We're going for a framework tender from a public purchasing body that runs hospital stores and food-aid depots. Staff there stack cartons by hand at the end of a packing line, and backs are giving out. They want a palletizing station: a six-axis robot arm on a column, with its control cabinet and base, moved in as one unit. Count on 300 a year. The tender caps the price at 45,000 euros, so we have to build it for about 22,000.

It handles 20 kg, gripper included, and six cartons a minute, the smallest 300 x 200 mm. They come off a conveyor at one end. A pallet of up to 1,200 x 1,200 mm stands on each side, stacked to 1.5 m overall. The station itself may cover 1.7 x 1.5 m and weigh 400 kg. It shouldn't tip in normal work even if nobody has bolted it down, though the floors can be drilled. It gets 220 V single phase, 3 kW at most, and air at 6 bar. Grippers bolt to an ISO 9409-1-50-4-M6 face. The arm lives in cardboard dust and gets wiped with a wet cloth, so IP54. Plan for two shifts over eight years, 32,000 hours. There is no fence: an area scanner on site calls the stop, and the arm must then stand within a second. If the power fails, neither arm nor carton may drop.

We're a sheet-metal and machine-building shop. Our deburring drum takes nothing longer than about 300 mm, and there's 60,000 euros for tooling in total.

**Design reasoning**

## The far carton sets the arm

The pallets stand 350 mm off the centre line, 60 mm clear of the deck. Placed just past the front foot's pad, they run 636 mm along from the column. The far 300 x 200 carton then has its centre 486 mm along and 1,450 mm across, or 1,529 mm from the base axis.

I take an upper arm of 965 mm, a forearm of 695 mm and a wrist offset of 123 mm, which is 1,783 mm to the last axis. The shoulder stands 1,227 mm above the floor. At the top of a 1.5 m stack, with an assumed 150 mm gripper, the wrist is 519 mm above the shoulder. The reach there is √(1,660² − 519²) + 123 = 1,700 mm. On the lowest layer, with 200 mm cartons on a 150 mm pallet, it is 1,658 mm.

So a fixed column is enough. A lifting column would pay only for taller stacks: at 2.0 m the reach falls to 1,433 mm. The price cap decides against it.

## Where the cabinet goes

A cabinet 356 mm wide beside the column would reach 446 mm off the centre line and push one pallet out by 156 mm. Its far carton would then lie at 1,678 mm, out of reach on the lowest layer. The cabinet therefore stands behind the column, in line between the pallets. The shoulder sweeps a radius of about 312 mm, which leaves 38 mm to a full stack.

## Staying upright under 400 kg

Holding 20 kg at full reach puts about 676 N m on the shoulder: 20 x 9.81 x 1.783 = 350, and the rest is the arm's estimated own weight. A swing at 120°/s pulls outward with about 300 N at shoulder height, or 370 N m at the floor.

With all feet 253 mm off the centre line, hold and swing come to about 900 N m of tipping. The 270 kg or so below the shoulder resist with 670. Ballast would need another 90 kg or so and break the mass limit. A single outrigger at the conveyor end, 1,320 mm wide, would move the tipping line out: 790 N m against 1,080. If a hard shoulder stop falls into the swing, it adds 290 and the reserve is gone. The operator's end therefore has a second outrigger of the same width. With it about 280 kg lie below the shoulder, and 280 x 9.81 x 0.61 = 1,676 N m stand against 1,080. Pallets can leave only sideways, with 66 mm to spare between the foot pads. Each foot also has two holes for M10 floor anchors.

## Six joints in three sizes

Each joint is a drum with a hollow strain wave gear, a frameless motor, a spring-applied brake and two encoders. Base and shoulder share one size and the three wrists another, which keeps down the number of different parts.

- **Shoulder:** the motor gives 9 x 160 x 0.7 = 1,008 N m, so the gear's 688 is the limit; holding takes 676. Loaded out and empty back, the cubic mean is 556 N m. Six cycles a minute with four 30° moves average 320 rpm at the gear's input. Its life is 10,000 x 2,000/320 x (688/556)³ = 118,000 h. The elbow's size, rated 382 N m, would reach 20,000 h, short of 32,000.
- **Base:** stopping a swing in 0.5 s puts about 111 kg m² x 4.2 rad/s² = 465 N m on the gear, against 688.
- **Elbow:** about 244 N m to hold, against 2.4 x 160 x 0.7 = 269.
- **Wrists:** with the flange level, 20 x 9.81 x 0.123 = 24 N m plus their own weight, against 52.

Crossed roller bearings in the gears carry the tilting loads. The 181 mm gear flange enters a 182 mm mouth in a 190 mm drum, so the two larger gear sizes are ordered with a narrow flange.

## Shells, links and their joints

Base, shoulder and elbow housings, the elbow fitting and the arm foot are A356, sand cast, at 300 of each a year. Milling from solid would turn most of each block into chips, and dies for five such pieces would eat the tooling money. The wrist housing is needed 900 times, which earns a gravity die. The six caps are moulded in ABS.

The upper arm is a 6061 tube, 100 x 5 mm. At the shoulder's peak of 1,176 N m its bored end sees 39 MPa. Turned end fittings are bonded in. Every seam between links is a spigot in a neck, clocked by a pin and held by radial screws. In the upper arm these are twelve M6, at about 165 MPa in shear. A silicone band covers the screws; the drums' mouths have O-rings, the caps and the elbow's lid foam gaskets.

## Steel below the arm

The frame is welded from sawn 80 x 40 x 5 tube in S235 under a 10 mm deck. Its tubes clear the floor by 80 mm. Two bent straps under each side rail make fork pockets there, 160 x 60 mm inside, and still clear the floor by 14 mm. A 20 mm bed plate below the deck takes the column's eight M12 screws. The column is 180 mm square to match the arm's foot; strength would allow far less, as 1.3 kN m at its foot gives about 4 MPa. The cabinet and the column's cover are mostly 2 mm DC01, laser cut, bent and welded. The deck, the door with its frame and opening, the backplate and the seam are too long for the drum, so their open edges get a 0.4 mm chamfer.

## Power, cores and the stop

Mains feeds a 2,400 W drive supply at 48 V and two small supplies for logic and brakes. A power pair and eight signal cores run from board to board through the hollow joints. They are loose, without a jacket, so each twists by itself. Where an output sits straight in the next neck, they make a full turn that winds and unwinds.

On a stop signal the drives ramp to rest in 0.5 s. The brakes close at 0.6 s and the drives are cut off at 0.8 s. A chopper takes the returned energy. The vacuum valve is open at rest, so a carton stays on the gripper when power fails, as long as the air lasts. The air set hangs outside the cabinet, away from the electrical gear.

## Building and servicing it

The frame comes first, then the column, its cover and the cabinet. Gear and motor enter each housing from the mouth, and the encoder carrier from the rear. The arm is then built from the foot outward, with the cores threaded joint by joint. Three screws release a cap and open the drive board. The encoder rings are held by set screws, so they come off for a brake change.

## Check against the brief

- **20 kg:** met over the pallets, with the flange level and the load's centre within about 110 mm of the flange's axis. At full reach the shoulder holds at 98 % of its gear's rating and the elbow at 91 % of its motor's torque. Both rest on the arm's estimated weight, which the parts' masses must still confirm, and the gear maker must confirm the narrow flange and the tilting load. Held at the worst tilt, the load's centre may lie only about 110 mm from the flange.
- **Pallets and 1.5 m stacks:** reach met; the near cartons, the way past the cabinet and trucking a pallet in and out between the foot pads are to be tested.
- **Six a minute:** I estimate 7 s a carton, to be tested. With 20 kg far out the controller holds the shoulder to about 75°/s.
- **One unit:** met. One frame carries column, arm and cabinet. It has no lifting eyes, so a fork-lift truck takes it from the side, with forks of up to 125 x 45 mm. They must be 950 mm long or more, to reach past the outriggers and under both side rails. The pockets are 600 mm apart. With the arm folded over the column, the centre of gravity lies about midway between them, an estimated 70 mm from the column's axis toward the operator's end.
- **Footprint:** met, 1,466 x 1,320 mm over the foot pads.
- **Mass:** open. The model comes to an estimated 335 kg, and it must be added up whether the parts still missing stay within the other 65.
- **Tipping unbolted:** met by calculation, even when a hard shoulder stop falls into the swing: 1,676 N m against 1,080.
- **220 V, 3 kW:** to be tested. The supplies total 2,760 W of output, which at 90 % efficiency would draw 3.07 kW, so the controller holds the drives to 2,300 W. With 360 W for the small supplies that makes 2,660 / 0.9 = 2.96 kW.
- **Air and tool face:** met, with a regulator and fittings for 10 bar and four M6 on a 50 mm circle; the hose from the valve along the arm comes with the gripper.
- **IP54:** to be tested.
- **32,000 h:** met by calculation for the shoulder gear; the other gears, bearings and cores are to be tested. Fatigue of the castings, bonded tubes and radial screws over 11.5 million cartons has yet to be calculated.
- **Stop within a second:** met by the 0.5 s ramp, to be proven on site. Without a torque sensor, collisions are found only from motor current. The scanner must therefore call the stop early enough for the arm to stand before anyone comes within its reach, and the scanner's distance has to be worked out from the stopping time.
- **Power failure:** met for a standing arm, as the brakes hold 1,040 N m at the shoulder, 1.5 times the load. Missed in a fast descent, which the brakes alone could take 0.8 s and 0.9 m to stop. The carton stays only while the site's air pressure lasts, so a check valve and an air receiver must hold it until the arm has set it down. Waiting for someone to take it off would cost 50 l of receiver a minute, with an ejector that draws an assumed 100 l/min and works from 6 down to 4 bar. Freeing a joint by its key needs the mains, and raising the arm needs a hoist. A battery behind all three supplies, feeding the scanner too, must let the drives finish their ramp and set the carton down, then free a joint or lift the arm slowly. It needs a lockable switch of its own, as the isolator cuts only the mains; its size and the receiver's have to be worked out.
- **300 a year, price and tooling:** not costed. Before release, parts and labour must be summed against 22,000 euros, and the casting patterns, gravity die and cap moulds against 60,000. The fixed column, three joint sizes, sand castings and missing torque sensors serve them.
- **Drum limit:** met by chamfering the long open edges. Those of the door's rim, of its frame's window and of the backplate are among them, as hands can meet them when the door is open.

The air receiver with its check valve and the battery with its switch are still missing from the model below, and it can't be released before both are in.

design.py (build123d, millimetres) builds the pieces and their assembly, and ends with product, the parts list, where each made piece names the folder of its shop programs. Its other words: bodies: what moves as one, the first standing still; joins: how the copies of a body hold; joints: a tree, each at 0 in the pose drawn; couples: gears, screws, belts and cables; cables: drawn only; order: each copy with the way it comes from, and how far; show: about six seconds of the product at work; yearly: how many are made in a year; spec: the ratings, loads, sizes and flows of such a product; drives: what moves each axis; tools: tool points with their payload. Part 1 of 4:

FILE: design.py
"""Collaborative palletizer: a six-axis arm of 20 kg payload on a column, with its control cabinet and base."""

import math
from typing import NamedTuple

from build123d import *


def sin(degrees):
    return math.sin(math.radians(degrees))


def cos(degrees):
    return math.cos(math.radians(degrees))


def tan(degrees):
    return math.tan(math.radians(degrees))


# ---------------------------------------------------------------- standard sizes

PITCH = {3: 0.5, 4: 0.7, 5: 0.8, 6: 1, 8: 1.25, 10: 0.75, 12: 1.75, 16: 2}  # all coarse, but for the M10 of the tool socket
CLEARANCE = {3: 3.4, 4: 4.5, 5: 5.5, 6: 6.6, 8: 9, 12: 13.5, 16: 17.5}
CAP_HEAD = {3: (5.5, 2.5), 4: (7, 3), 5: (8.5, 4), 6: (10, 5), 8: (13, 6), 12: (18, 10)}  # ISO 4762: head, key
BUTTON_HEAD = {3: (5.7, 1.65, 2), 4: (7.6, 2.2, 2.5), 5: (9.5, 2.75, 3), 6: (10.5, 3.3, 4)}  # ISO 7380: head, height, key
SUNK_HEAD = 2.24  # ISO 10642: head over thread diameter
FIT = 0.05  # play of a pilot, taken off the shaft
PRESS = 0.02  # a reamed seat for a dowel is this much tight
FLOAT = 0.02  # the seat of an outer ring that slides is this much wide
BOND = 0.1  # room for adhesive, on the diameter
LEAD = 0.5  # lead-in chamfer
EDGE_BREAK = 0.4  # chamfer on the open cut edges of pieces that are too large to tumble
CLINCH_NUT_HOLE, CLINCH_POST_HOLE = 5.4, 8.7  # self-clinching nut M4 and standoff M6
STUD_L, STUD_FLANGE = 16, (7.5, 1)  # weld stud M6, ISO 13918 PT

# ---------------------------------------------------------------- base

HEADING = -90  # the station is laid out with x toward the operator's end, and stands turned by this angle
DECK_Z, DECK_T, DECK_W, DECK_R = 170, 10, 580, 5  # pallets stand on floor marks 60 off the deck's sides, clear of the shoulder's sweep
BASE_FRONT, BASE_BACK = -462, 944  # conveyor end, operator's end
TUBE_W, TUBE_H, TUBE_WALL, TUBE_R = 40, 80, 5, 8
TUBE_TOP = DECK_Z - DECK_T
TUBE_BOTTOM = TUBE_TOP - TUBE_H
OUTRIGGER_L = 1320
PLUG_T, PLUG_INSET = 3, 2
RAIL_L = BASE_BACK - BASE_FRONT - 2 * TUBE_W
RAIL_Y = (DECK_W - TUBE_W) / 2
INNER_W = DECK_W - 2 * TUBE_W
BED_X, BED_L, BED_T = 165, 270, 20  # plate under the column
DECK_M, DECK_SCREWS, DECK_SCREW_PITCH = 5, 6, 240
FOOT_Y, FOOT_PAD, FOOT_M, FOOT_H = 610, 100, 16, 130
FOOT_RUBBER, ANCHOR_HOLE, ANCHOR_PITCH = 3, 11, 72  # the rubber sole of a foot, and its two holes for M10 floor anchors
BOSS_D, BOSS_L, BOSS_RIM, BOSS_RIM_T = 24, 24, 28, 3
FORK_X, FORK_PITCH, FORK_ROOM = 250, 600, (160, 60)  # fork pockets astride the centre of gravity; their width and height inside
STRAP_W, STRAP_T, STRAP_R = 24, 6, 6  # as wide as the flat of a rail's underside

# ---------------------------------------------------------------- column and cabinet

CAB_L, CAB_W, CAB_H, SHEET = 860, 356, 800, 2
CAB_TOP = DECK_Z + CAB_H
SEAM_X, SEAM_GAP = 278, 1
CAB_X = SEAM_X + SEAM_GAP / 2
COVER_L = SEAM_X - SEAM_GAP / 2
CORNER_R, BEND_R = 30, 3
SLOPE_X, SLOPE = 580, 35
NOSE_R, NOSE_END = 30, 75  # the console rolls over to this angle at the end wall
FLOOR_T = 3
COLUMN_X, COLUMN_W, COLUMN_WALL, COLUMN_R = 182, 180, 8, 12
COLUMN_TOP = 1042
HEAD_W, HEAD_PLATE, HEAD_BORE = 188, 15, 60
HEAD_T = HEAD_PLATE - 0.5  # the arm's seat is ground flat after welding
COLLAR_W, COLLAR_T, COVER_PLAY = 192, 6, 3  # the cover slides in under the collar with this play
COLLAR_Z = CAB_TOP + COVER_PLAY
COLLAR_GAP, COLUMN_PLAY = 3, 4  # between the collar's two halves, and round the column in the cover: both take up the tube's 1 %
SOLE_X, SOLE_L, SOLE_W, SOLE_T = 153, 246, 340, 20
COLUMN_L = COLUMN_TOP - HEAD_T - DECK_Z - SOLE_T
SOLE_SCREWS = [(x, side * y) for x, y in ((55, 140), (55, 50), (257, 148), (257, 114)) for side in (-1, 1)]
GUSSET_X, GUSSET_OUT, GUSSET_H, GUSSET_T, GUSSET_TIP = (111, 231), 72, 220, 10, 12
STAY_X, STAY_L, STAY_H, STAY_T, STAY_PITCH = 171, 84, 30, 5, 58
STAY_Z = (238, 908)
PACKER_L, PACKER_H, PACKER_T, PACKER_SLOT = 140, 24, 2, 6  # the cover passes its stays with this thickness of play, which forked packers then fill
STAY_OUT = (CAB_W - COLUMN_W) / 2 - SHEET - PACKER_T
COVER_HOLE = CLEARANCE[6]  # wide for its M5 screws, as the stays are welded on
TRUNK_Z, TRUNK_HOLE = 820, 40  # the arm's cables enter the column here
CLIP_Z, CLIP_D, CLIP_T, CLIP_SCREW = TRUNK_Z - 70, 16, 1.2, 14  # their strain relief
PLATE_L, PLATE_H, PLATE_T = 140, 26, 1  # rating plate
FLOOR_SCREWS = [(x, y) for x in (420, 740) for y in (-110, 60)]
OPENING_X, OPENING_Z, OPENING_W, OPENING_H = 581, 463, 420, 536
DOOR_GAP, DOOR_T, DOOR_DEPTH, DOOR_AJAR = 3, 1.5, 18, 9
DOOR_W, DOOR_H = OPENING_W - 2 * DOOR_GAP, OPENING_H - 2 * DOOR_GAP
JAMB_OUT, JAMB_IN, JAMB_DEPTH, SEAL_T = 5, 12, 21.5, 6  # door frame round and into the opening; the shut door squeezes the foam by 2
HINGE_X, HINGE_OUT = OPENING_X - OPENING_W / 2 + DOOR_GAP / 2, 6
HINGE_Z = (OPENING_Z - 195, OPENING_Z + 205)
HINGE_LEAF, HINGE_H, HINGE_T, HINGE_SCREW_X, HINGE_SCREW_PITCH = 22, 48, 6, 15, 30
LOCK_X, LOCK_Z, LOCK_D, LOCK_FLATS, TONGUE_L = 742, 440, 19, 16, 45
GRILLE_W, GRILLE_T, GRILLE_HOLE = 140, 10, 122
VENT_X, VENT_Z, FAN_Z = 455, 840, 252
ISOLATOR_Z, CONTROL_HOLE, CONTROL_NOTCH = 533, 22.5, (3.2, 24.1)  # IEC 60947-5-1: the notch, and its reach from the far side
SCREEN_W, SCREEN_H, SCREEN_AT, SCREEN_RIM = 310, 198, 143, 8  # SCREEN_AT and BUTTON_AT run down the slope
GLASS_W, GLASS_H = 254, 156
BUTTON_AT, STOP_Y, BUTTON_Y = 286, -100, (0, 60, 120)
LAMP_X, LAMP_Y = 472, 100
BUTTON_BEZEL, LAMP_BEZEL, NECK_L = (29.5, 11), (48, 14), 14
CONTACT_BLOCK, ISOLATOR_BLOCK, LAMP_DEEP = (30, 40, 52), (58, 58, 60), 30  # width, height and depth behind the sheet
INLET_X, INLET_Z, INLET_HOLE = 340, 260, (33, 25)  # IEC 60320 C20 in the far wall
LINE_X, LINE_Z, LINE_PITCH, LINE_DEEP, LINE_D = 340, 405, 35, 20, 16  # a row of M12 sockets, IEC 61076-2-101, in the far wall
GLAND_Z, GLAND_DEEP, GLAND_OUT = 590, 8, 25  # the valve's cable enters above them
REGULATOR_AT, VALVE_AT = (650, 550), (520, 660)  # the air set hangs outside on the far wall, apart from all electrical gear (IEC 60204-1, 11.2.2)
REGULATOR_W, REGULATOR_OFF, BRACKET_SHEET = 40, 30, 2  # its body, how far its ports stand off the wall, and its own bracket
REGULATOR_SCREWS, VALVE_SCREWS = [(-27, 30), (27, 30)], [(-22.75, 13), (22.75, 13)]
VALVE_SIZE, VALVE_PORT_X, VALVE_PLUG = (54.5, 35, 22), 9.75, (78, 31.5)  # its body; supply and exhaust from its middle; where its cable leaves
G_QUARTER, G_EIGHTH, PORT_DEPTH = (13.16, 1.337), (9.73, 0.907), 10  # ISO 228: diameter and pitch
AIR_TUBE, AIR_BORE, AIR_FITTING_H, AIR_THREAD_L = 8, 6, 21, 7
RELEASE_X, RELEASE_Z = 805, 700  # key switch that opens a brake: in the far wall at the operator's end, beside the touchscreen
RELEASE_BLOCK = (30, 40, 76)  # two tiers of contacts
EARTH_X, EARTH_Z = 340, 350  # earth stud in the far wall
DOOR_EARTH, DECK_EARTH, DECK_EARTH_HOLE = (420, 330), (580, -60), 50
PANEL_W, PANEL_H, PANEL_OFF, PANEL_EDGE = 384, 500, 14, 12  # backplate
DIN_L, DIN_Y, DIN_SCREW_PITCH = 368, (15, 188), 320  # EN 60715 rails
DUCT_Y, END_STOP = 95, 8
SUPPLY_ROOM = 20  # free air beside a rail supply. They head the upper rail, with 25 below them and nothing above
SUPPLY_AT, SUPPLY_SIZE = (-35, -145), (278, 178, 64)
CHOPPER_AT, CHOPPER_SIZE = (160, -145), (50, 150, 60)

# ---------------------------------------------------------------- arm

FOOT_W, FOOT_T, FOOT_L, FOOT_SCREWS, FOOT_DOWELS = 180, 20, 99, 146, (79, 50)
UPPER_ARM, FOREARM = 965, 695
UPPER_TUBE, FORE_TUBE = (100, 5), (94, 4)  # diameter and wall
SLEEVE_L, SLEEVE_WALL = 80, 4  # of the end fittings
SLEEVE_SKIM, SLEEVE_BOND = 0.6, 0.1  # a side: bored out of a tube's end for the sleeve, and left for the epoxy
YAW, RAISE, DROP, TWIST = 4, 48, 79, -40
GAP = 1  # between a housing and the neck that its output turns
BAND_T, BAND_GRIP = 1.5, 0.5  # a band stands this high over its seat, and is this much tight a side
GASKET_T, GASKET_SHUT = 3, 2  # foam under a cap or the lid, free and squeezed
STOCK = 2.5  # machining stock on the castings
PIN_D, PIN_L = 4, 10  # clocks a spigot in its neck
BOARD_T, POST_ANGLES, POST_STUD = 1.6, (60, 180, 300), 6
BEARING_W, BACK_WALL, BACK_LIP = 7, 10, 1.5
SEAT_BLEND = 5  # from the back of a gear's seat to the drum's wall
EFFICIENCY = 0.7  # of a strain wave unit
CARRIER_WALL, CARRIER_PILOT, CARRIER_LIP, CARRIER_SCREW_L = 8, 2, 1, 25
LAND_L, LAND_H, LAND_CUTTER = 9, 3, 12  # three lands on a carrier bear the drive board
RING_HUB, RING_H, READ_GAP, SENSOR_H = 5, 7.5, 0.4, 0.6  # of the encoder rings and their read head
HUB_OUT, HUB_SCREW_Z = 4.5, 2.2  # the output ring's hub and its set screw, above the carrier
SIGNAL_D, TOOL_LEAD_D = 4, 2.7  # the arm's eight loose signal cores of 1.1, and the tool's four, each drawn as one bundle
TIE_W, TIE_T, TIE_HOLE = 2.5, 1, 3.2  # the ties of the arm's harness
CORD, CORD_GROOVE = 2, (2.6, 1.6)  # O-ring of a mouth ring; width of its groove, and depth under the bore
RIBS, RIB_PITCH, RIB_R, RIB_DEPTH, RIB_Z = 7, 11, 3, 1.4, (14, 116)
LID_T, LID_LEDGE, LID_SEAT, LID_PCD = 3, (22, 10), 140, 132  # on the far end of the elbow
TOOL_L, TOOL_BOSS, TOOL_RECESS, TOOL_PCD = 42, (63, 6), (31.5, 6), 50  # ISO 9409-1-50-4-M6
TOOL_SOCKET_Z, TOOL_SOCKET_SPOT, TOOL_SOCKET_TAIL = -21, (14, 0.7), 12


class Socket(NamedTuple):
    """A neck's end: a spigot enters its bore, and a ring of radial screws under a band holds it. Its inside is"""

    name: str
    d: float
    bore: float
    depth: float
    screw: int
    screw_l: int
    count: int
    ring: float  # wall of the spigot

    @property
    def seat(self):
        return self.d - 2 * BAND_T


BASE_SOCKET = Socket("Base", 168, 150, 17, 6, 16, 12, 16)
ARM_SOCKET = Socket("Upper arm", 136, 118, 17, 6, 16, 12, 16)
ELBOW_SOCKET = Socket("Elbow", 152, 134, 15, 5, 16, 8, 15)
FORE_SOCKET = Socket("Forearm", 124, 106, 15, 5, 16, 8, 15)
WRIST_SOCKET = Socket("Wrist", 94, 81, 13, 4, 10, 6, 10)


class Gear(NamedTuple):
    """Sizes of a hollow strain wave unit with its own crossed roller bearing. The cup types are ordered with a narrow flange, which passes the drum's mouth"""

    form: str  # of its flexspline
    size: int
    ratio: int
    rated: int  # N m at which it lasts 10,000 hours at 2,000 rpm
    average: int  # the most that a work cycle may average
    peak: int  # in every start and stop
    shock: int  # in an emergency stop
    d: float
    flange: float
    pcd: float
    count: int
    screw: int
    body: float
    depth: float
    rise: float
    length: float
    bore: float
    shaft: float
    out_d: float
    out_pcd: float
    out_count: int
    out_screw: int
    in_d: float
    in_pcd: float
    in_screw: int
    grams: tuple


class Motor(NamedTuple):
    """Catalogue sizes of a frameless motor"""

    d: float
    stack: float
    length: float
    gap_d: float
    bore: float
    rim: float
    slots: int
    torque: float
    rpm: int  # up to which it gives that torque; above this its board weakens the field
    amps: int  # at that torque, without a break
    peak_amps: int  # what its board gives for a second
    grams: tuple


class Plug(NamedTuple):
    """Catalogue sizes of a side-entry socket with its keyed plug in it. x runs from the middle of its pins the way the leads leave."""

    name: str
    what: str
    back: float
    mouth: float
    tail: float
    wide: float
    high: float
    pitch: float
    grams: float
    lead: float  # diameter of its leads
    poles: int = 0  # of a power plug
    hole: float = 0  # for each of its pins
    rows: tuple = (0,)  # x of the pins of one pole
    pegs: tuple = ()  # x, pitch and diameter of each pair of mounting pegs
    plus: int = 0  # the side, in y, of the contact that is marked plus

    @property
    def holes(self):
        pins = [Pos(x, (k - (self.poles - 1) / 2) * self.pitch) for x in self.rows for k in range(self.poles)]
        return [(pins, self.hole)] * bool(pins) + [([Pos(x, y) for y in both(pitch)], d) for x, pitch, d in self.pegs]


BUS_PLUG = Plug("Bus plug", "XT90, 2 poles, 45 A, peak 90 A", 4, 25, 37, 21, 11, 10.9, 16, 5.2, 2, 3.8, plus=-1)
WRIST_BUS_PLUG = Plug("Wrist bus plug", "XT30, 2 poles, 15 A, peak 30 A", 2, 13, 22, 10.4, 5.2, 5, 2.5, 2.4, 2, 1.9, plus=1)
LARGE_MOTOR_PLUG = Plug("Large motor plug", "Mini-Fit Sr., 3 poles, 50 A", 5, 25, 40, 33, 15, 10, 30, 4.6, 3, 2.8, (-2.5, 2.5), ((11.5, 31.5, 3),))
SMALL_MOTOR_PLUG = Plug("Small motor plug", "MR30, 3 poles, 15 A, peak 30 A", 2, 14, 22, 12, 5.2, 3.5, 3.5, 2.2, 3, 1.9)
SIGNAL_PLUG = Plug("Signal plug", "JST PHD, 8 poles, 3 A", 2, 8, 11, 10, 5, 0, 0.8, SIGNAL_D)
BRAKE_PLUG = Plug("Brake plug", "JST PH, 2 poles, 2 A", 2, 7.5, 10, 8, 5.5, 2, 0.5, 1.2)
ENCODER_PLUG = Plug("Encoder plug", "JST SH, 8 poles, 1 A", 1, 4.5, 6.5, 10, 3, 0, 0.3, 1)
SENSOR_PLUG = Plug("Sensor plug", "JST SH, 2 poles, 1 A", 1, 4.5, 6.5, 4, 3, 0, 0.1, 1)
PLUGS = (BUS_PLUG, WRIST_BUS_PLUG, LARGE_MOTOR_PLUG, SMALL_MOTOR_PLUG, SIGNAL_PLUG, BRAKE_PLUG, ENCODER_PLUG, SENSOR_PLUG)


class Board(NamedTuple):
    """A drive board. All its sockets stand on top, in three rows."""

    d: float
    hole: float
    flat: float  # its edge at the two rows whose leads come up round it
    tube: tuple  # power plug, its x, the signal plug's x, the tie's x
    neck: tuple
    motor: tuple  # plug, x
    brake: tuple  # x, y in the motor's row
    encoder: tuple
    sensor: tuple


class Carrier(NamedTuple):
    """The bell behind a motor. It holds the encoders and the drive board, and leads the board's heat into the motor casing."""

    d: float
    window: float
    head: float  # diameter of the read head
    rings: tuple  # encoder rings: outer, between the two
    bearing: tuple  # of the output ring: number, bore, outside, width
    pad: tuple  # thermal pad: from x, to x, width, free thickness. The large one bears on the switches and the copper round them, the small one on the switches


LARGE_CARRIER = Carrier(108, 30, 80, (64, 52), (6707, 35, 44, 5), (32, 50, 40, 3.5))
SMALL_CARRIER = Carrier(78, 24, 58, (42, 33), (6704, 20, 27, 4), (21, 27, 28, 2.5))


class Joint(NamedTuple):
    """One size of joint. z runs from the housing's mouth back to the cap, x toward the neck. Its inside is"""

    name: str
    d: float
    length: float
    wall: float
    slant: float  # of the rim under the cap
    cap_thin: float
    cap_r: float
    cap_wall: float
    gear: Gear
    motor: Motor
    socket: Socket  # that its output fits
    casing_wall: float
    seat_t: float
    gear_screw_l: int
    disc: float  # thickness of the output flange
    out_screw_l: int
    journal: float
    bearing_d: float
    washer: tuple  # wave washer behind the bearing: outer, inner, sheet, working height, N
    tube: tuple
    brake: tuple  # diameter, height, N m
    flats: tuple  # the shaft's hexagon for the brake disc, across flats, and the seat of the encoder ring behind it
    carrier: Carrier
    board: Board
    post: int  # standoff between board and cap
    lead_r: float  # where the motor's leads leave its casing
    lane: float  # where leads come up beside the board
    speed: int
    pilot_play: float = FIT  # of the motor casing in its housing
    nest: float = 0  # a wide motor's coils reach this far into a groove in the casing's back wall

    @property
    def top_rpm(self):
        return round(self.speed * self.gear.ratio * 60 / 360)

    @property
    def motor_torque(self):
        """At the joint, without a break."""
        return self.motor.torque * self.gear.ratio * EFFICIENCY

    @property
    def rated(self):
        return min(self.gear.rated, round(self.motor_torque))

    @property
    def peak(self):
        return min(self.gear.peak, round(self.motor_torque * self.motor.peak_amps / self.motor.amps))

    @property
    def z_seat(self):
        return self.gear.rise - GAP

    @property
    def z_ledge(self):
        return self.z_seat + math.ceil(self.casing_wall)

    @property
    def pilot(self):
        return self.gear.body + 2 * self.casing_wall

    @property
    def z_input(self):
        return self.gear.length - 1 - GAP

    @property
    def z_coils(self):
        return self.z_seat + self.gear.depth + 2

    @property
    def z_stack(self):
        return self.z_coils + (self.motor.length - self.motor.stack) / 2

    @property
    def z_back(self):
        return self.z_coils + self.motor.length + 1 - self.nest + BACK_WALL

    @property
    def z_bearing(self):
        return self.z_back - BACK_LIP - self.washer[3] - BEARING_W

    @property
    def z_rings(self):
        return self.z_back + self.brake[1] + 0.5

    @property
    def z_reader(self):
        return self.z_rings + RING_H + READ_GAP + SENSOR_H

    @property
    def z_steady(self):
        return self.z_reader + BOARD_T + 0.4

    @property
    def z_web(self):
        return self.z_steady + self.carrier.bearing[3] + CARRIER_LIP

    @property
    def z_board(self):
        return self.z_web + LAND_H

    @property
    def z_boss(self):
        return self.z_board + BOARD_T + self.post

    @property
    def brake_screw_l(self):
        return 5 * math.ceil(self.brake[1] / 5 + 1)

    @property
    def post_r(self):
        return (self.carrier.d - CARRIER_WALL) / 2

    @property
    def rim(self):
        return slanted(self.d, self.length - self.cap_thin - GASKET_SHUT, self.slant)


def slanted(d, z, slant):
    """The plane of a drum's rim, which is highest, at z, on the side of the neck."""
    return Plane((0, 0, z - d / 2 * tan(slant)), x_dir=(cos(slant), 0, sin(slant)), z_dir=(-sin(slant), 0, cos(slant)))


# Base, shoulder and elbow have cup-type gears, which are slimmer for their torque than hat types, and wide, flat motors behind them.
# The controller limits the shoulder's speed by load and by the tool's reach, so that a stop in STOP_RAMP stays within the motor's torque and the chopper's power.
STOP_RAMP, BRAKE_DELAY, GATE_DELAY = 0.5, 0.6, 0.8  # seconds from a stop signal until the arm stands, the brakes close, and the drives are cut off
LARGE = Joint(
    "Large", d=190, length=184, wall=6, slant=11, cap_thin=10, cap_r=6, cap_wall=3, socket=BASE_SOCKET,
    gear=Gear("cup", 50, 160, 688, 1096, 1534, 3185, 181, 14, 172, 24, 5, 158, 55, 30, 93, 30, 39, 118, 96, 12, 8, 64, 55, 4, (6950, 2000, 450)),
    motor=Motor(155, 22, 31, 128, 115, 2.8, 36, 9, 2100, 42, 49, (1130, 410)),
    casing_wall=2.5, seat_t=16, gear_screw_l=30, disc=8, out_screw_l=20, journal=35, bearing_d=47, washer=(46.6, 39.2, 0.6, 2.2, 90), tube=(28, 25),
    brake=(90, 18, 6.5), flats=(32.4, 32), carrier=LARGE_CARRIER, post=10, lead_r=70, lane=85, speed=120, pilot_play=0.1, nest=5,
    board=Board(132, 38, 66, (BUS_PLUG, 57, 44, 26), (BUS_PLUG, 25, 40, 56), (LARGE_MOTOR_PLUG, 27), (47, -27), (49, 28), (44, -36)))
MEDIUM = Joint(
    "Medium", d=160, length=156, wall=5, slant=10, cap_thin=13, cap_r=9, cap_wall=3, socket=ELBOW_SOCKET,
    gear=Gear("cup", 40, 160, 382, 586, 841, 1530, 148, 11, 140, 24, 4, 127, 41.5, 25, 74.5, 29, 35, 97, 78, 12, 6, 54, 45, 4, (3860, 1100, 240)),
    motor=Motor(124, 10, 18, 100, 88, 2.5, 36, 2.4, 3200, 15, 29, (390, 175)),
    casing_wall=2.5, seat_t=13, gear_screw_l=25, disc=8, out_screw_l=16, journal=35, bearing_d=47, washer=LARGE.washer, tube=LARGE.tube,
    brake=(76, 18, 2.5), flats=LARGE.flats, carrier=LARGE_CARRIER, post=10, lead_r=56, lane=71.5, speed=120,
    board=Board(126, 38, 63, LARGE.board.tube, (WRIST_BUS_PLUG, 37, 38, 55), (SMALL_MOTOR_PLUG, 25), (44, -26), (46, 27), (41, -35)))
SMALL = Joint(
    "Small", d=104, length=122, wall=4.5, slant=10, cap_thin=9, cap_r=6, cap_wall=2.5, socket=WRIST_SOCKET,
    gear=Gear("hat", 20, 100, 52, 64, 107, 191, 95, 8, 84, 12, 3, 74, 25.5, 19, 51.5, 21, 26, 62, 46, 12, 4, 34, 27.5, 3, (938, 276, 120)),
    motor=Motor(70, 10, 20, 51, 40, 2, 18, 0.75, 3500, 7, 18, (195, 72)),
    casing_wall=2, seat_t=9, gear_screw_l=16, disc=6, out_screw_l=12, journal=20, bearing_d=32, washer=(31.6, 26.4, 0.4, 1.6, 50), tube=(16, 14),
    brake=(54, 12, 1), flats=(18.8, 18.5), carrier=SMALL_CARRIER, post=6, lead_r=29, lane=44.5, speed=180,
    board=Board(87, 24, 35, (WRIST_BUS_PLUG, 39, 37, 24), (WRIST_BUS_PLUG, 15, 16, 31), (SMALL_MOTOR_PLUG, 15), (25, -18.5), (28, 19.5), (16, 11.5)))


class Casting(NamedTuple):
    """A drum with a neck on one side. joint: the drive inside it, if it has one."""

    name: str
    joint: Joint
    d: float
    wall: float
    rim: Plane
    neck: Socket
    neck_z: float
    neck_l: float
    flare: float
    blend: float
    ribbed: bool = False

    @property
    def neck_end(self):
        return Plane((self.neck_l, 0, self.neck_z), x_dir=(0, 0, 1), z_dir=(1, 0, 0))


def housing(name, j, *neck):
    return Casting(name, j, j.d, j.wall, j.rim, *neck)


BASE_HOUSING = housing("Base housing", LARGE, BASE_SOCKET, 85, 116, 7, 6, True)
SHOULDER_HOUSING = housing("Shoulder housing", LARGE, ARM_SOCKET, 70, 118, 14, 8, True)
ELBOW_HOUSING = housing("Elbow housing", MEDIUM, FORE_SOCKET, 66, 98, 11, 6)
WRIST_HOUSING = housing("Wrist housing", SMALL, WRIST_SOCKET, 53, 69, 3, 5)
ELBOW_SLANT = 24
ELBOW_FITTING = Casting("Elbow fitting", None, ELBOW_SOCKET.d, 5, slanted(ELBOW_SOCKET.d, 168, ELBOW_SLANT), ARM_SOCKET, 91, 97, 5, 6)
MOUTH_END = Plane((0, 0, 0), x_dir=(1, 0, 0), z_dir=(0, 0, -1))


class Fitting(NamedTuple):
    """Joins a link tube to a neck."""

    name: str
    socket: Socket
    tube: tuple
    flange: float


ARM_FITTING = Fitting("Upper arm fitting", ARM_SOCKET, UPPER_TUBE, 8)
FORE_FITTING = Fitting("Forearm fitting", FORE_SOCKET, FORE_TUBE, 6)
WRIST_FITTING = Fitting("Wrist fitting", WRIST_SOCKET, FORE_TUBE, 3)
UPPER_TUBE_L = UPPER_ARM - SHOULDER_HOUSING.neck_l - ELBOW_FITTING.neck_l - 2 * ARM_FITTING.flange
FORE_TUBE_L = FOREARM - ELBOW_HOUSING.neck_l - WRIST_HOUSING.neck_l - FORE_FITTING.flange - WRIST_FITTING.flange

# ---------------------------------------------------------------- features that many pieces share

UP = (Align.CENTER, Align.CENTER, Align.MIN)
DOWN = (Align.CENTER, Align.CENTER, Align.MAX)


class Holes(NamedTuple):
    """A pattern of like holes. Each place has its z pointing out of the work. kind: drill, tap or ream."""

    places: list
    d: float
    depth: float
    kind: str = "drill"
    blind: bool = False
    sink: float = 0
    recess: tuple = ()

    @property
    def core(self):
        return round((self.d - PITCH[self.d]) * 10 + 0.01) / 10 if self.kind == "tap" else self.d

    @property
    def drilled(self):
        return self.depth + (2 * PITCH[self.d] if self.kind == "tap" else 0)


def circle_of(pcd, count, z, start=0, way=1):
    """Places on a bolt circle, facing +z or -z."""
    return [Rot(0, 0, start + k * 360 / count) * Pos(pcd / 2, 0, z) * Rot(0, 90 - 90 * way, 0) for k in range(count)]


def around(d, angles, z):
    """Places on a cylinder, facing outward."""
    return [Rot(0, 0, a) * Pos(d / 2, 0, z) * Rot(0, 90, 0) for a in angles]


def on_face(points, z):
    return [Pos(x, y, z) for x, y in points]


def grid(pitch_x, pitch_y, at=(0, 0)):
    return [(at[0] + i * pitch_x / 2, at[1] + k * pitch_y / 2) for i in (-1, 1) for k in (-1, 1)]


def hole_form(h):
    r, core = h.d / 2, h.core / 2
    mouth = [(h.sink / 2 + 0.2, 0.2), (r, r - h.sink / 2)] if h.sink else [(h.recess[0] / 2, 0.2), (h.recess[0] / 2, -h.recess[1]), (r, -h.recess[1])] if h.recess else [(r, 0.2)]
    floor = [(r, -h.depth), (core, -h.depth)] if h.kind == "tap" else []
    end = [*floor, (core, -h.drilled), (0, -h.drilled)] if h.blind else [(r, -h.depth - 1), (0, -h.depth - 1)]
    with BuildPart() as form:
        revolve(outline([(0, 0.2), *mouth, *end]), Axis.Z)
    return form.part


def cut_holes(patterns):
    for h in patterns:
        form = hole_form(h)
        with Locations(*h.places):
            add(form, mode=Mode.SUBTRACT)


def broken(points):
    """Corners of an outline; a third number chamfers that corner."""
    out = []
    for before, p, after in zip([points[-1], *points], points, [*points[1:], points[0]]):
        for q in (before, after) if len(p) == 3 else ():
            share = p[2] / math.dist(p[:2], q[:2])
            out.append((p[0] + (q[0] - p[0]) * share, p[1] + (q[1] - p[1]) * share))
        out += [p] if len(p) == 2 else []
    return out


def outline(points, plane=Plane.XZ):
    with BuildSketch(plane) as sketch:
        Polygon(*broken(points), align=None)
    return sketch.sketch


def ring(outer, inner, z0, z1, mode=Mode.ADD):
    revolve(outline([(inner / 2, z0), (outer / 2, z0), (outer / 2, z1), (inner / 2, z1)]), Axis.Z, mode=mode)


def rod(d, z0, z1, mode=Mode.ADD):
    with Locations((0, 0, z0)):
        Cylinder(d / 2, z1 - z0, align=UP, mode=mode)


def block(x, y, z, mode=Mode.ADD):
    with Locations((sum(x) / 2, sum(y) / 2, sum(z) / 2)):
        Box(x[1] - x[0], y[1] - y[0], z[1] - z[0], mode=mode)


def both(size):
    return -size / 2, size / 2


def hexagon(across, z0, z1, mode=Mode.ADD):
    with BuildSketch(Plane.XY.offset(z0)) as sketch:
        RegularPolygon(across / 2, 6, major_radius=False)
    extrude(sketch.sketch, z1 - z0, mode=mode)


def slab(length, width, radius, z0, z1, mode=Mode.ADD, at=(0, 0)):
    with BuildSketch(Plane.XY.offset(z0)) as sketch:
        with Locations(at):
            RectangleRounded(length, width, radius)
    extrude(sketch.sketch, z1 - z0, mode=mode)


# ---------------------------------------------------------------- base frame

DECK_SCREW_X = [(k - (DECK_SCREWS - 1) / 2) * DECK_SCREW_PITCH for k in range(DECK_SCREWS)]
DECK_X, DECK_L = (BASE_FRONT + BASE_BACK) / 2, BASE_BACK - BASE_FRONT


def make_frame_tube(length, holes=()):
    """Rectangular tube along x."""
    with BuildPart() as tube:
        with BuildSketch(Plane.YZ):
            RectangleRounded(TUBE_W, TUBE_H, TUBE_R)
            RectangleRounded(TUBE_W - 2 * TUBE_WALL, TUBE_H - 2 * TUBE_WALL, TUBE_R - TUBE_WALL, mode=Mode.SUBTRACT)
        extrude(amount=length / 2, both=True)
        cut_holes(holes)
    return tube.part


def vent_hole():
    return Holes([Pos(0, 0, -TUBE_H / 2) * Rot(180, 0, 0)], 6, TUBE_WALL)  # lets the air out in welding


def outrigger_holes():
    return [Holes([Pos(side * FOOT_Y, 0, -TUBE_H / 2) * Rot(180, 0, 0) for side in (-1, 1)], BOSS_D + 0.5, TUBE_WALL), vent_hole()]


def side_rail_holes():
    return [Holes(on_face([(x, 0) for x in DECK_SCREW_X], TUBE_H / 2), DECK_M, TUBE_WALL, "tap")]


def make_tube_cap():
    with BuildPart() as cap:
        slab(TUBE_W - 2 * PLUG_INSET, TUBE_H - 2 * PLUG_INSET, TUBE_R - PLUG_INSET, 0, PLUG_T)
    return cap.part


def foot_boss_profile():
    return [(FOOT_M / 2, -BOSS_RIM_T), (BOSS_RIM / 2, -BOSS_RIM_T, LEAD), (BOSS_RIM / 2, 0), (BOSS_D / 2, 0), (BOSS_D / 2, BOSS_L, 1), (FOOT_M / 2, BOSS_L)]


def make_foot_boss():
    with BuildPart() as boss:
        revolve(outline(foot_boss_profile()), Axis.Z)
    return boss.part


def make_angle(out, high, wall, length, holes):
    """Angle bar along x, with its heel on the axis."""
    with BuildPart() as angle:
        extrude(outline([(0, 0), (out, 0), (out, wall), (wall, wall), (wall, high), (0, high)], Plane.YZ), length / 2, both=True)
        cut_holes(holes)
    return angle.part


def make_fork_strap():
    """A bent U that keeps a truck's fork in its place; z = 0 is the underside of a side rail, which bears on the fork."""
    wide, high = FORK_ROOM
    with BuildPart() as strap:
        with BuildSketch(Plane.XZ):
            RectangleRounded(wide + 2 * STRAP_T, 2 * (high + STRAP_T), STRAP_R + STRAP_T)
            RectangleRounded(wide, 2 * high, STRAP_R, mode=Mode.SUBTRACT)
            Rectangle(wide + 2 * STRAP_T, high + STRAP_T, align=(Align.CENTER, Align.MAX), mode=Mode.INTERSECT)
        extrude(amount=STRAP_W / 2, both=True)
    return strap.part


def bed_holes():
    return [Holes(on_face([(x - BED_X, y) for x, y in SOLE_SCREWS], BED_T), 12, BED_T, "tap")]


def make_bed_plate():
    with BuildPart() as bed:
        slab(BED_L, INNER_W, 10, 0, BED_T)
        cut_holes(bed_holes())
    return bed.part


def deck_holes():
    return [
        Holes(on_face([(x, side * RAIL_Y) for x in DECK_SCREW_X for side in (-1, 1)], DECK_T), CLEARANCE[DECK_M], DECK_T, sink=SUNK_HEAD * DECK_M + 0.4),
        Holes(on_face([(x - DECK_X, y) for x, y in FLOOR_SCREWS], DECK_T), 8, DECK_T, "tap"),
        Holes([Pos(DECK_EARTH[0] - DECK_X, DECK_EARTH[1], DECK_T)], 6, DECK_T, "tap"),
        Holes(on_face([(x - DECK_X, y) for x, y in SOLE_SCREWS], DECK_T), CLEARANCE[12], DECK_T)]


def make_deck():
    with BuildPart() as deck:
        slab(DECK_L, DECK_W, DECK_R, 0, DECK_T)
        chamfer(deck.edges().filter_by(Plane.XY), EDGE_BREAK)
        cut_holes(deck_holes())
    return deck.part


# ---------------------------------------------------------------- column


def column_holes():
    return [Holes([Pos(COLUMN_W / 2, 0, TRUNK_Z - DECK_Z - SOLE_T) * Rot(0, 90, 0)], TRUNK_HOLE, COLUMN_WALL)]


def make_column():
    with BuildPart() as column:
        slab(COLUMN_W, COLUMN_W, COLUMN_R, 0, COLUMN_L)
        slab(COLUMN_W - 2 * COLUMN_WALL, COLUMN_W - 2 * COLUMN_WALL, COLUMN_R - COLUMN_WALL, 0, COLUMN_L, Mode.SUBTRACT)
        cut_holes(column_holes())
    return column.part


def sole_holes():
    return [Holes(on_face([(x - SOLE_X, y) for x, y in SOLE_SCREWS], SOLE_T), CLEARANCE[12], SOLE_T)]


def make_column_sole():
    with BuildPart() as sole:
        slab(SOLE_L, SOLE_W, 10, 0, SOLE_T)
        cut_holes(sole_holes())
    return sole.part


DOWEL_POINTS = [(side * FOOT_DOWELS[0], side * FOOT_DOWELS[1]) for side in (-1, 1)]


def head_holes():
    return [Holes(on_face(grid(FOOT_SCREWS, FOOT_SCREWS), HEAD_T), 12, HEAD_T, "tap"), Holes(on_face(DOWEL_POINTS, HEAD_T), 8 - PRESS, 8, "ream", True)]


def make_column_head():
    with BuildPart() as head:
        slab(HEAD_W, HEAD_W, 6, 0, HEAD_T)
        Hole(HEAD_BORE / 2)
        cut_holes(head_holes())
    return head.part


def make_column_collar():
    """One of two halves, which are pushed against the tube from opposite corners; the gaps are welded shut."""
    with BuildPart() as collar:
        slab(COLLAR_W, COLLAR_W, 4, 0, COLLAR_T)
        slab(COLUMN_W, COLUMN_W, COLUMN_R, 0, COLLAR_T, Mode.SUBTRACT)
        split(bisect_by=Plane((0, 0, 0), z_dir=(1, 1, 0)).offset(COLLAR_GAP / 2))
    return collar.part


def make_gusset():
    with BuildPart() as gusset:
        extrude(outline([(0, 0, GUSSET_TIP), (GUSSET_OUT, 0), (GUSSET_OUT, GUSSET_TIP), (GUSSET_TIP, GUSSET_H), (0, GUSSET_H)], Plane.XY), GUSSET_T, dir=(0, 0, 1))
    return gusset.part


def stay_holes():
    return [Holes([Pos(x, 0, STAY_H / 2 + STAY_T / 2) * Rot(90, 0, 0) for x in both(STAY_PITCH)], 5, STAY_T, "tap")]


def make_cover_stay():
    return make_angle(STAY_OUT, STAY_H, STAY_T, STAY_L, stay_holes())


def make_cover_packer():
    """A fork that is pushed in from the cover's open end, over the two started screws of a stay."""
    with BuildPart() as packer:
        slab(PACKER_L, PACKER_H, 3, 0, PACKER_T, at=((PACKER_L - STAY_L) / 2, 0))
        with BuildSketch():
            SlotCenterPoint((-STAY_L / 2, 0), (STAY_PITCH / 2, 0), PACKER_SLOT)
        extrude(amount=PACKER_T, mode=Mode.SUBTRACT)
    return packer.part


def make_rating_plate():
    with BuildPart() as plate:
        slab(PLATE_L, PLATE_H, 2, 0, PLATE_T)
    return plate.part


# ---------------------------------------------------------------- cabinet

COVER_SCREWS = [(STAY_X + x, z - DECK_Z) for x in both(STAY_PITCH) for z in STAY_Z]
HINGE_SCREW_Z = [z + k for z in HINGE_Z for k in both(HINGE_SCREW_PITCH)]
WALL_H = CAB_H - SHEET
LINE_SOCKETS = {
    "Conveyor socket": "8 poles, 24 V: carton present, conveyor run, line interlock",
    "Sensor socket": "8 poles, 24 V: left and right pallet present, vacuum switch",
    "Guard socket": "8 poles, 24 V: two channels each from an area scanner or gate and from an outside emergency stop",
    "Network socket": "D-coded, Ethernet"}
LINE_POINTS = [(LINE_X, LINE_Z + k * LINE_PITCH) for k in range(len(LINE_SOCKETS))]
AIR_SET_POINTS = [(at[0] + x, at[1] + z) for at, screws in ((REGULATOR_AT, REGULATOR_SCREWS), (VALVE_AT, VALVE_SCREWS)) for x, z in screws]


def u_section(x_open, x_shut, radius):
    """A sheet bent to a U in plan, as wide as the cabinet."""
    long = 2 * abs(x_shut - x_open)
    with BuildSketch() as sketch:
        with Locations((x_open, 0)):
            RectangleRounded(long, CAB_W, radius)
            RectangleRounded(long - 2 * SHEET, CAB_W - 2 * SHEET, radius - SHEET, mode=Mode.SUBTRACT)
        with Locations(((x_open + x_shut) / 2, 0)):
            Rectangle(long / 2, CAB_W, mode=Mode.INTERSECT)
    return sketch.sketch


def seam_edges(part, x):
    """The two outer edges at the open end of a U."""
    upright = part.edges().filter_by(Axis.Z).filter_by_position(Axis.X, x - 1, x + 1).sort_by(Axis.Y)
    return [upright[0], upright[-1]]


def make_column_cover():
    with BuildPart() as cover:
        extrude(u_section(COVER_L, 0, BEND_R + SHEET), WALL_H)
        chamfer(seam_edges(cover, COVER_L), EDGE_BREAK)
        with BuildSketch(Plane.XZ):
            with Locations(*COVER_SCREWS):
                Circle(COVER_HOLE / 2)
        extrude(amount=CAB_W, both=True, mode=Mode.SUBTRACT)
    return cover.part


def make_cover_top():
    with BuildPart() as top:
        with BuildSketch() as plan:
            with Locations((SHEET / 2, 0)):
                Rectangle(COVER_L - SHEET / 2, CAB_W - SHEET, align=(Align.MIN, Align.CENTER))
            fillet(plan.vertices().group_by(Axis.X)[0], BEND_R + SHEET / 2)
            with Locations((COLUMN_X + COLUMN_W / 2, 0)):
                RectangleRounded(2 * COLUMN_W + COLUMN_PLAY, COLUMN_W + COLUMN_PLAY, COLUMN_R, mode=Mode.SUBTRACT)
        extrude(amount=SHEET)
        chamfer(top.edges().group_by(Axis.X)[-1].group_by(Axis.Z)[-1], EDGE_BREAK)
    return top.part


# The console's underside: level, a bend, the slope, and the rolled nose. Heights are above the deck.
BEND_X = SLOPE_X - (BEND_R + SHEET) * tan(SLOPE / 2)
BEND_CENTRE = Vector(BEND_X, 0, WALL_H - BEND_R)
NOSE_X = CAB_L - SHEET - NOSE_R * sin(NOSE_END)
SLOPE_L = (NOSE_X + NOSE_R * sin(SLOPE) - BEND_X - BEND_R * sin(SLOPE)) / cos(SLOPE)
NOSE_CENTRE = BEND_CENTRE + Vector(sin(SLOPE), 0, cos(SLOPE)) * (BEND_R - NOSE_R) + Vector(cos(SLOPE), 0, -sin(SLOPE)) * SLOPE_L
CORNER_X, CORNER_Y = CAB_L - CORNER_R, CAB_W / 2 - CORNER_R
CORNER_STEPS = range(0, 91, 10)
CORNER_GAP = 0.3  # at the root of the corner weld
CONSOLE = Plane((SLOPE_X, 0, CAB_H), x_dir=(0, 1, 0), z_dir=(sin(SLOPE), 0, cos(SLOPE)))  # its y runs up the slope
BUTTON_POINTS = [(y, -BUTTON_AT) for y in (STOP_Y, *BUTTON_Y)]


def console_point(centre, radius, angle):
    return centre.X + radius * sin(angle), centre.Z + radius * cos(angle)


def console_under(x):
    """Height and steepness of the console's underside at x, on the slope or the nose."""
    x0, z0 = console_point(NOSE_CENTRE, NOSE_R, SLOPE)
    if x <= x0:
        return z0 + (x0 - x) * tan(SLOPE), SLOPE
    angle = math.degrees(math.asin((x - NOSE_X) / NOSE_R))
    return NOSE_CENTRE.Z + NOSE_R * cos(angle), angle


def corner_seam():
    """Where console and wall meet round a corner: angle in plan, x, y, z, steepness."""
    r = CORNER_R - SHEET
    return [(a, CORNER_X + r * sin(a), CORNER_Y + r * cos(a), *console_under(CORNER_X + r * sin(a))) for a in CORNER_STEPS]


def console_line(off):
    """The console's line seen from the side, off above its underside."""
    with BuildLine() as line:
        Line((CAB_X, WALL_H + off), (BEND_X, WALL_H + off))
        ThreePointArc(*[console_point(BEND_CENTRE, BEND_R + off, a) for a in (0, SLOPE / 2, SLOPE)])
        Line(console_point(BEND_CENTRE, BEND_R + off, SLOPE), console_point(NOSE_CENTRE, NOSE_R + off, SLOPE))
        ThreePointArc(*[console_point(NOSE_CENTRE, NOSE_R + off, a) for a in (SLOPE, (SLOPE + NOSE_END) / 2, NOSE_END)])
    return line.line


def quad(corners):
    return Face(Wire.make_polygon(corners))

def make_cabinet_wall():
    with BuildPart() as wall:
        extrude(u_section(CAB_X, CAB_L, CORNER_R), WALL_H)
        chamfer(seam_edges(wall, CAB_X), EDGE_BREAK)
        with BuildSketch(Plane.XZ):  # the sides follow the console
            with BuildLine():
                Line((BEND_X, CAB_H), (BEND_X, WALL_H))
                ThreePointArc(*[console_point(BEND_CENTRE, BEND_R, a) for a in (0, SLOPE / 2, SLOPE)])
                Polyline(console_point(BEND_CENTRE, BEND_R, SLOPE), (CORNER_X, console_under(CORNER_X)[0]), (CAB_L + 1, console_under(CORNER_X)[0]), (CAB_L + 1, CAB_H), (BEND_X, CAB_H))
            make_face()
        extrude(amount=CAB_W, both=True, mode=Mode.SUBTRACT)
        for side in (-1, 1):  # round the corners the edge stays square to the sheet
            sections = []
            for a, x, y, z, _ in corner_seam():
                seam, out = Vector(x, side * y, z - CORNER_GAP), Vector(sin(a), side * cos(a), 0)
                sections.append(quad([seam - out * 2, seam + out * 4, seam + out * 4 + (0, 0, 60), seam - out * 2 + (0, 0, 60)]))
            loft(sections, mode=Mode.SUBTRACT)
        block((CORNER_X, CAB_L + 1), both(2 * CORNER_Y), (corner_seam()[-1][3] - CORNER_GAP, CAB_H), Mode.SUBTRACT)
        extrude(Plane.XZ * near_wall_holes(), CAB_W, mode=Mode.SUBTRACT)
        extrude(Plane.XZ * far_wall_holes(), -CAB_W, mode=Mode.SUBTRACT)
        extrude(Plane.YZ.offset(CORNER_X) * end_wall_holes(), CORNER_R + 1, mode=Mode.SUBTRACT)
        rim = Plane.XZ.offset((CAB_W - SHEET) / 2) * door_opening().wire()
        chamfer([e for e in wall.edges().filter_by(Plane.XZ) if rim.distance_to(e) < SHEET], EDGE_BREAK)
    return wall.part


def door_opening():
    with BuildSketch() as opening:
        with Locations((OPENING_X, OPENING_Z - DECK_Z)):
            RectangleRounded(OPENING_W, OPENING_H, 1)
    return opening.sketch


def near_wall_holes():
    with BuildSketch() as holes:
        add(door_opening())
        with Locations((VENT_X, VENT_Z - DECK_Z)):
            RectangleRounded(GRILLE_HOLE, GRILLE_HOLE, 1)
        with Locations(*[(HINGE_X - HINGE_SCREW_X, z - DECK_Z) for z in HINGE_SCREW_Z]):
            Circle(CLINCH_NUT_HOLE / 2)
    return holes.sketch


def far_wall_holes():
    with BuildSketch() as holes:
        with Locations((INLET_X, INLET_Z - DECK_Z)):
            RectangleRounded(*INLET_HOLE, 1)
        with Locations((LINE_X, GLAND_Z - DECK_Z), *[(x, z - DECK_Z) for x, z in LINE_POINTS]):
            Circle(LINE_D / 2 + 0.25)
        with Locations(*[(x, z - DECK_Z) for x, z in AIR_SET_POINTS]):
            Circle(CLINCH_NUT_HOLE / 2)
        with Locations((RELEASE_X, RELEASE_Z - DECK_Z)):
            add(control_hole())
        with Locations(*[(OPENING_X + x, OPENING_Z - DECK_Z + z) for x, z in PANEL_POINTS]):
            Circle(CLINCH_POST_HOLE / 2)
    return holes.sketch


def control_hole():
    wide, reach = CONTROL_NOTCH
    with BuildSketch() as hole:
        Circle(CONTROL_HOLE / 2)
        Rectangle(wide, reach - CONTROL_HOLE / 2, align=(Align.CENTER, Align.MIN))
    return hole.sketch


def end_wall_holes():
    with BuildSketch() as holes:
        with Locations((0, FAN_Z - DECK_Z)):
            RectangleRounded(GRILLE_HOLE, GRILLE_HOLE, 1)
        with Locations((0, ISOLATOR_Z - DECK_Z)):
            add(control_hole())
    return holes.sketch


def console_holes():
    with BuildSketch() as holes:
        with Locations((0, -SCREEN_AT)):
            RectangleRounded(SCREEN_W - 2 * SCREEN_RIM, SCREEN_H - 2 * SCREEN_RIM, 1)
        with Locations(*BUTTON_POINTS):
            add(control_hole())
    return holes.sketch


def make_console():
    with BuildPart() as console:
        with BuildSketch(Plane.XZ):
            with BuildLine():
                add([console_line(0), console_line(SHEET)])
                Line((CAB_X, WALL_H), (CAB_X, CAB_H))
                Line(*[console_point(NOSE_CENTRE, NOSE_R + off, NOSE_END) for off in (0, SHEET)])
            make_face()
        extrude(amount=(CAB_W - SHEET) / 2, both=True)
        chamfer(console.edges().group_by(Axis.X)[0].sort_by(Axis.Z)[-1], EDGE_BREAK)
        for side in (-1, 1):  # the corners, cut square to the sheet
            sections = []
            for _, x, y, z, steep in corner_seam():
                seam, up, out = Vector(x, side * y, z), Vector(sin(steep), 0, cos(steep)), Vector(0, side * (CAB_W / 2 + 5 - y), 0)
                sections.append(quad([seam - up * 2, seam + up * 4, seam + up * 4 + out, seam - up * 2 + out]))
            loft(sections, ruled=True, mode=Mode.SUBTRACT)
        extrude(CONSOLE * console_holes(), 2 * SHEET, both=True, mode=Mode.SUBTRACT)
        cut_holes([Holes(on_face([(LAMP_X, y) for y in both(2 * LAMP_Y)], CAB_H), CONTROL_HOLE, SHEET)])
    return console.part


def make_bulkhead():
    """Shuts the cabinet toward the column."""
    with BuildPart() as sheet:
        block(both(CAB_W - 2 * SHEET), (0, WALL_H), (0, SHEET))
        with Locations((0, TRUNK_Z - DECK_Z)):
            Hole(TRUNK_HOLE / 2)
        with Locations((CLIP_SCREW, CLIP_Z - DECK_Z)):
            Hole(CLINCH_NUT_HOLE / 2)
    return sheet.part


def make_cabinet_floor():
    with BuildPart() as floor:
        with BuildSketch() as plan:
            with Locations((CAB_X + SHEET, 0)):
                Rectangle(CAB_L - CAB_X - 2 * SHEET, CAB_W - 2 * SHEET, align=(Align.MIN, Align.CENTER))
            fillet(plan.vertices().group_by(Axis.X)[-1], CORNER_R)
            with Locations(*FLOOR_SCREWS):
                Circle(CLEARANCE[8] / 2, mode=Mode.SUBTRACT)
            with Locations(DECK_EARTH):
                Circle(DECK_EARTH_HOLE / 2, mode=Mode.SUBTRACT)
        extrude(amount=FLOOR_T)
    return floor.part


TRAY_R = DOOR_T  # inside radius of the door's and the door frame's bends
TRAY_RELIEF = TRAY_R + DOOR_T + 0.5
JAMB_W, JAMB_H = OPENING_W + 2 * JAMB_OUT, OPENING_H + 2 * JAMB_OUT
DOOR_HINGE_POINTS = [(OPENING_X - HINGE_X - HINGE_SCREW_X, z - OPENING_Z) for z in HINGE_SCREW_Z]
DOOR_LOCK_POINT = (OPENING_X - LOCK_X, LOCK_Z - OPENING_Z)


def make_tray(width, height, depth, holes):
    """A panel on z = 0 with its four edges bent up. The slits at its corners are welded shut and dressed"""
    outer = TRAY_R + DOOR_T
    with BuildPart() as tray:
        for plane, across, along in ((Plane.XZ, width, height), (Plane.YZ, height, width)):
            with BuildSketch(plane):
                with Locations((0, depth)):
                    RectangleRounded(across, 2 * depth, outer)
                    RectangleRounded(across - 2 * DOOR_T, 2 * (depth - DOOR_T), TRAY_R, mode=Mode.SUBTRACT)
                Rectangle(across, 2 * depth, mode=Mode.INTERSECT)
            extrude(amount=along / 2 - TRAY_RELIEF, both=True)
        extrude(holes, DOOR_T, mode=Mode.SUBTRACT)
    return tray.part


def lock_section(play):
    """The double D of a cam lock, which keeps its body from turning."""
    with BuildSketch() as section:
        Circle((LOCK_D + play) / 2)
        Rectangle(LOCK_FLATS + play, 2 * LOCK_D, mode=Mode.INTERSECT)
    return section.sketch


def door_holes():
    with BuildSketch() as holes:
        with Locations(*DOOR_HINGE_POINTS):
            Circle(CLINCH_NUT_HOLE / 2)
        with Locations(DOOR_LOCK_POINT):
            add(lock_section(0.3))
    return holes.sketch


def jamb_window():
    with BuildSketch() as window:
        RectangleRounded(OPENING_W - 2 * JAMB_IN, OPENING_H - 2 * JAMB_IN, 3)
    return window.sketch


def make_door():
    with BuildPart() as door:
        add(make_tray(DOOR_W, DOOR_H, DOOR_DEPTH, door_holes()))
        chamfer([e for e in door.edges().group_by(Axis.Z)[-1] if e.length > 2 * DOOR_T], EDGE_BREAK)
    return door.part


def make_door_frame():
    with BuildPart() as jamb:
        add(make_tray(JAMB_W, JAMB_H, JAMB_DEPTH, jamb_window()))
        rim = jamb_window().wire()
        chamfer([e for e in jamb.edges().filter_by(Plane.XY) if rim.distance_to(e) < SHEET], EDGE_BREAK)
    return jamb.part


def make_door_seal():
    with BuildPart() as seal:
        slab(OPENING_W - 1, OPENING_H - 1, 3, 0, SEAL_T)
        extrude(jamb_window(), SEAL_T, mode=Mode.SUBTRACT)
    return seal.part


PANEL_POINTS = grid(PANEL_W - 2 * PANEL_EDGE, PANEL_H - 2 * PANEL_EDGE)
DIN_POINTS = [(x, y) for y in DIN_Y for x in both(DIN_SCREW_PITCH)]
DUCT_POINTS = [(x, DUCT_Y) for x in both(DIN_SCREW_PITCH)]


def ear_points(size, at=(0, 0)):
    return [(at[0] + x, at[1] + y) for x in both(size[0] - 24) for y in both(size[1] + 12)]


EAR_POINTS = DUCT_POINTS + ear_points(SUPPLY_SIZE, SUPPLY_AT) + ear_points(CHOPPER_SIZE, CHOPPER_AT)


def make_backplate():
    with BuildPart() as plate:
        slab(PANEL_W, PANEL_H, 4, 0, SHEET)
        chamfer(plate.edges().filter_by(Plane.XY), EDGE_BREAK)
        cut_holes([Holes(on_face(DIN_POINTS + EAR_POINTS, SHEET), CLINCH_NUT_HOLE, SHEET), Holes(on_face(PANEL_POINTS, SHEET), CLEARANCE[6], SHEET)])
    return plate.part


# ---------------------------------------------------------------- arm: necks and spigots

SINK = 0.4  # a radial screw's head lies this far under the band


def screw_angles(s):
    return [(k + 0.5) * 360 / s.count for k in range(s.count)]


def socket_holes(s, end):
    places = [end.location * p for p in around(s.seat, screw_angles(s), -s.depth / 2)]
    return [Holes(places, CLEARANCE[s.screw], (s.seat - s.bore) / 2, sink=SUNK_HEAD * s.screw + 2 * SINK)]


def spigot_holes(s):
    """Threads for the radial screws and the seat of the locating pin; z = 0 is the neck's end."""
    grip = s.screw_l + SINK - (s.seat - s.bore) / 2
    return [Holes(around(s.bore - FIT, screw_angles(s), -s.depth / 2), s.screw, round(grip + 1.5 * PITCH[s.screw] + 0.1, 1), "tap", True),
            Holes(around(s.bore - FIT, [0], -s.depth / 2), PIN_D - PRESS, PIN_L - 4, "ream", True)]


def cut_socket(s, end):
    """Bore, band seat, slot for the locating pin and screw holes of a neck."""
    far = s.d / 2 + 12
    axis = Axis(end.origin, end.z_dir)
    bore = [(0, 1), (s.bore / 2 + LEAD, 1), (s.bore / 2 + LEAD, 0), (s.bore / 2, -LEAD), (s.bore / 2, -s.depth), (0, -s.depth)]
    revolve(end * outline(bore), axis, mode=Mode.SUBTRACT)
    revolve(end * outline([(s.seat / 2, 1), (far, 1), (far, -s.depth), (s.seat / 2, -s.depth)]), axis, mode=Mode.SUBTRACT)
    with Locations(end.location):
        block((s.bore / 2 - 2, far), both(PIN_D + 0.1), (-pin_slot_depth(s), 1), Mode.SUBTRACT)
    cut_holes(socket_holes(s, end))


def pin_slot_depth(s):
    return s.depth / 2 + PIN_D / 2 + 0.5


def make_band(s):
    """An endless band that grips the neck over the screw heads, and is pushed aside to reach them."""
    with BuildPart() as band:
        ring(s.d, s.seat - 2 * BAND_GRIP, -s.depth, 0)
    return band.part


# ---------------------------------------------------------------- arm: castings

OVERRUN = 40  # skin and core run this far past the machined faces


def neck_axis(c):
    return Axis((0, 0, c.neck_z), (1, 0, 0))


def casting_skin(c):
    """Drum and flaring neck, blended, before their ends are cut."""
    r, neck_r, end = c.d / 2, c.neck.d / 2, c.neck_l + OVERRUN
    with BuildPart() as skin:
        with Locations((0, 0, -OVERRUN)):
            Cylinder(r, c.rim.origin.Z + 3 * OVERRUN, align=UP, rotation=(0, 0, 180))
        with BuildSketch(Plane.XZ):
            with BuildLine():
                Polyline((r / 8, c.neck_z + neck_r + c.flare), (r / 8, c.neck_z), (end, c.neck_z), (end, c.neck_z + neck_r), (r + 2 * c.blend, c.neck_z + neck_r))
                TangentArc((r + 2 * c.blend, c.neck_z + neck_r), (r / 8, c.neck_z + neck_r + c.flare), tangent=(-1, 0))
            make_face()
        revolve(axis=neck_axis(c))
        fillet([e for e in skin.edges() if e.geom_type == GeomType.BSPLINE], c.blend)
    return skin.part


def mouth_d(j):
    return j.gear.d + 1


def casting_room(c):
    """What the core leaves hollow."""
    j, s, r, top = c.joint, c.neck, c.d / 2 - c.wall, c.rim.origin.Z + 2 * OVERRUN
    if j:
        floor = j.z_ledge + j.seat_t
        steps = [(mouth_d(j) / 2 - STOCK, -OVERRUN), (mouth_d(j) / 2 - STOCK, j.z_ledge - STOCK, 2), (j.pilot / 2 - STOCK, j.z_ledge - STOCK), (j.pilot / 2 - STOCK, floor), (r - SEAT_BLEND, floor), (r, floor + SEAT_BLEND)]
    else:
        floor = ELBOW_SOCKET.depth + 4
        steps = [(ELBOW_SOCKET.bore / 2 - STOCK, -OVERRUN), (ELBOW_SOCKET.bore / 2 - STOCK, floor), (r, floor + 7)]
    throat, wide, step = s.bore / 2 - STOCK, s.d / 2 - c.wall - 1, c.neck_l - s.depth - 4
    with BuildPart() as neck:
        section = [(0, 0), (c.neck_l + OVERRUN, 0), (c.neck_l + OVERRUN, throat), (step, throat), (step - 7, wide), (0, wide)]
        revolve(outline([(x, c.neck_z + y) for x, y in section]), neck_axis(c))
        if j:
            block((-1, c.d / 2 + 1), both(c.d), (-OVERRUN, floor + 6), Mode.SUBTRACT)  # the gear's seat runs all round
    with BuildPart() as room:
        revolve(outline([(0, -OVERRUN), *steps, (r, top), (0, top)]), Axis.Z)
        add(neck.part)
        if not j:
            split(bisect_by=c.rim.offset(-LID_LEDGE[1]), keep=Keep.BOTTOM)
            rod(c.d - 2 * LID_LEDGE[0], floor, top)
    return room.part


def rib_lines(c):
    """Centres of the flutes on the drum's back."""
    r = c.d / 2 + RIB_R - RIB_DEPTH
    return [(-math.sqrt(r**2 - y**2), y) for y in [(k - (RIBS - 1) / 2) * RIB_PITCH for k in range(RIBS)]]


def lid_points():
    return [(LID_PCD / 2 * cos(a), LID_PCD / 2 * sin(a)) for a in range(30, 360, 60)]


def casting_holes(c):
    if c.joint:
        j = c.joint
        in_blend = (j.gear.pcd + j.gear.screw - j.d) / 2 + j.wall + SEAT_BLEND
        return [Holes(circle_of(j.gear.pcd, j.gear.count, j.z_ledge, way=-1), j.gear.screw, j.seat_t + max(2, in_blend), "tap")]
    return [Holes([c.rim.location * Pos(x, y) for x, y in lid_points()], 3, 6, "tap", True)]
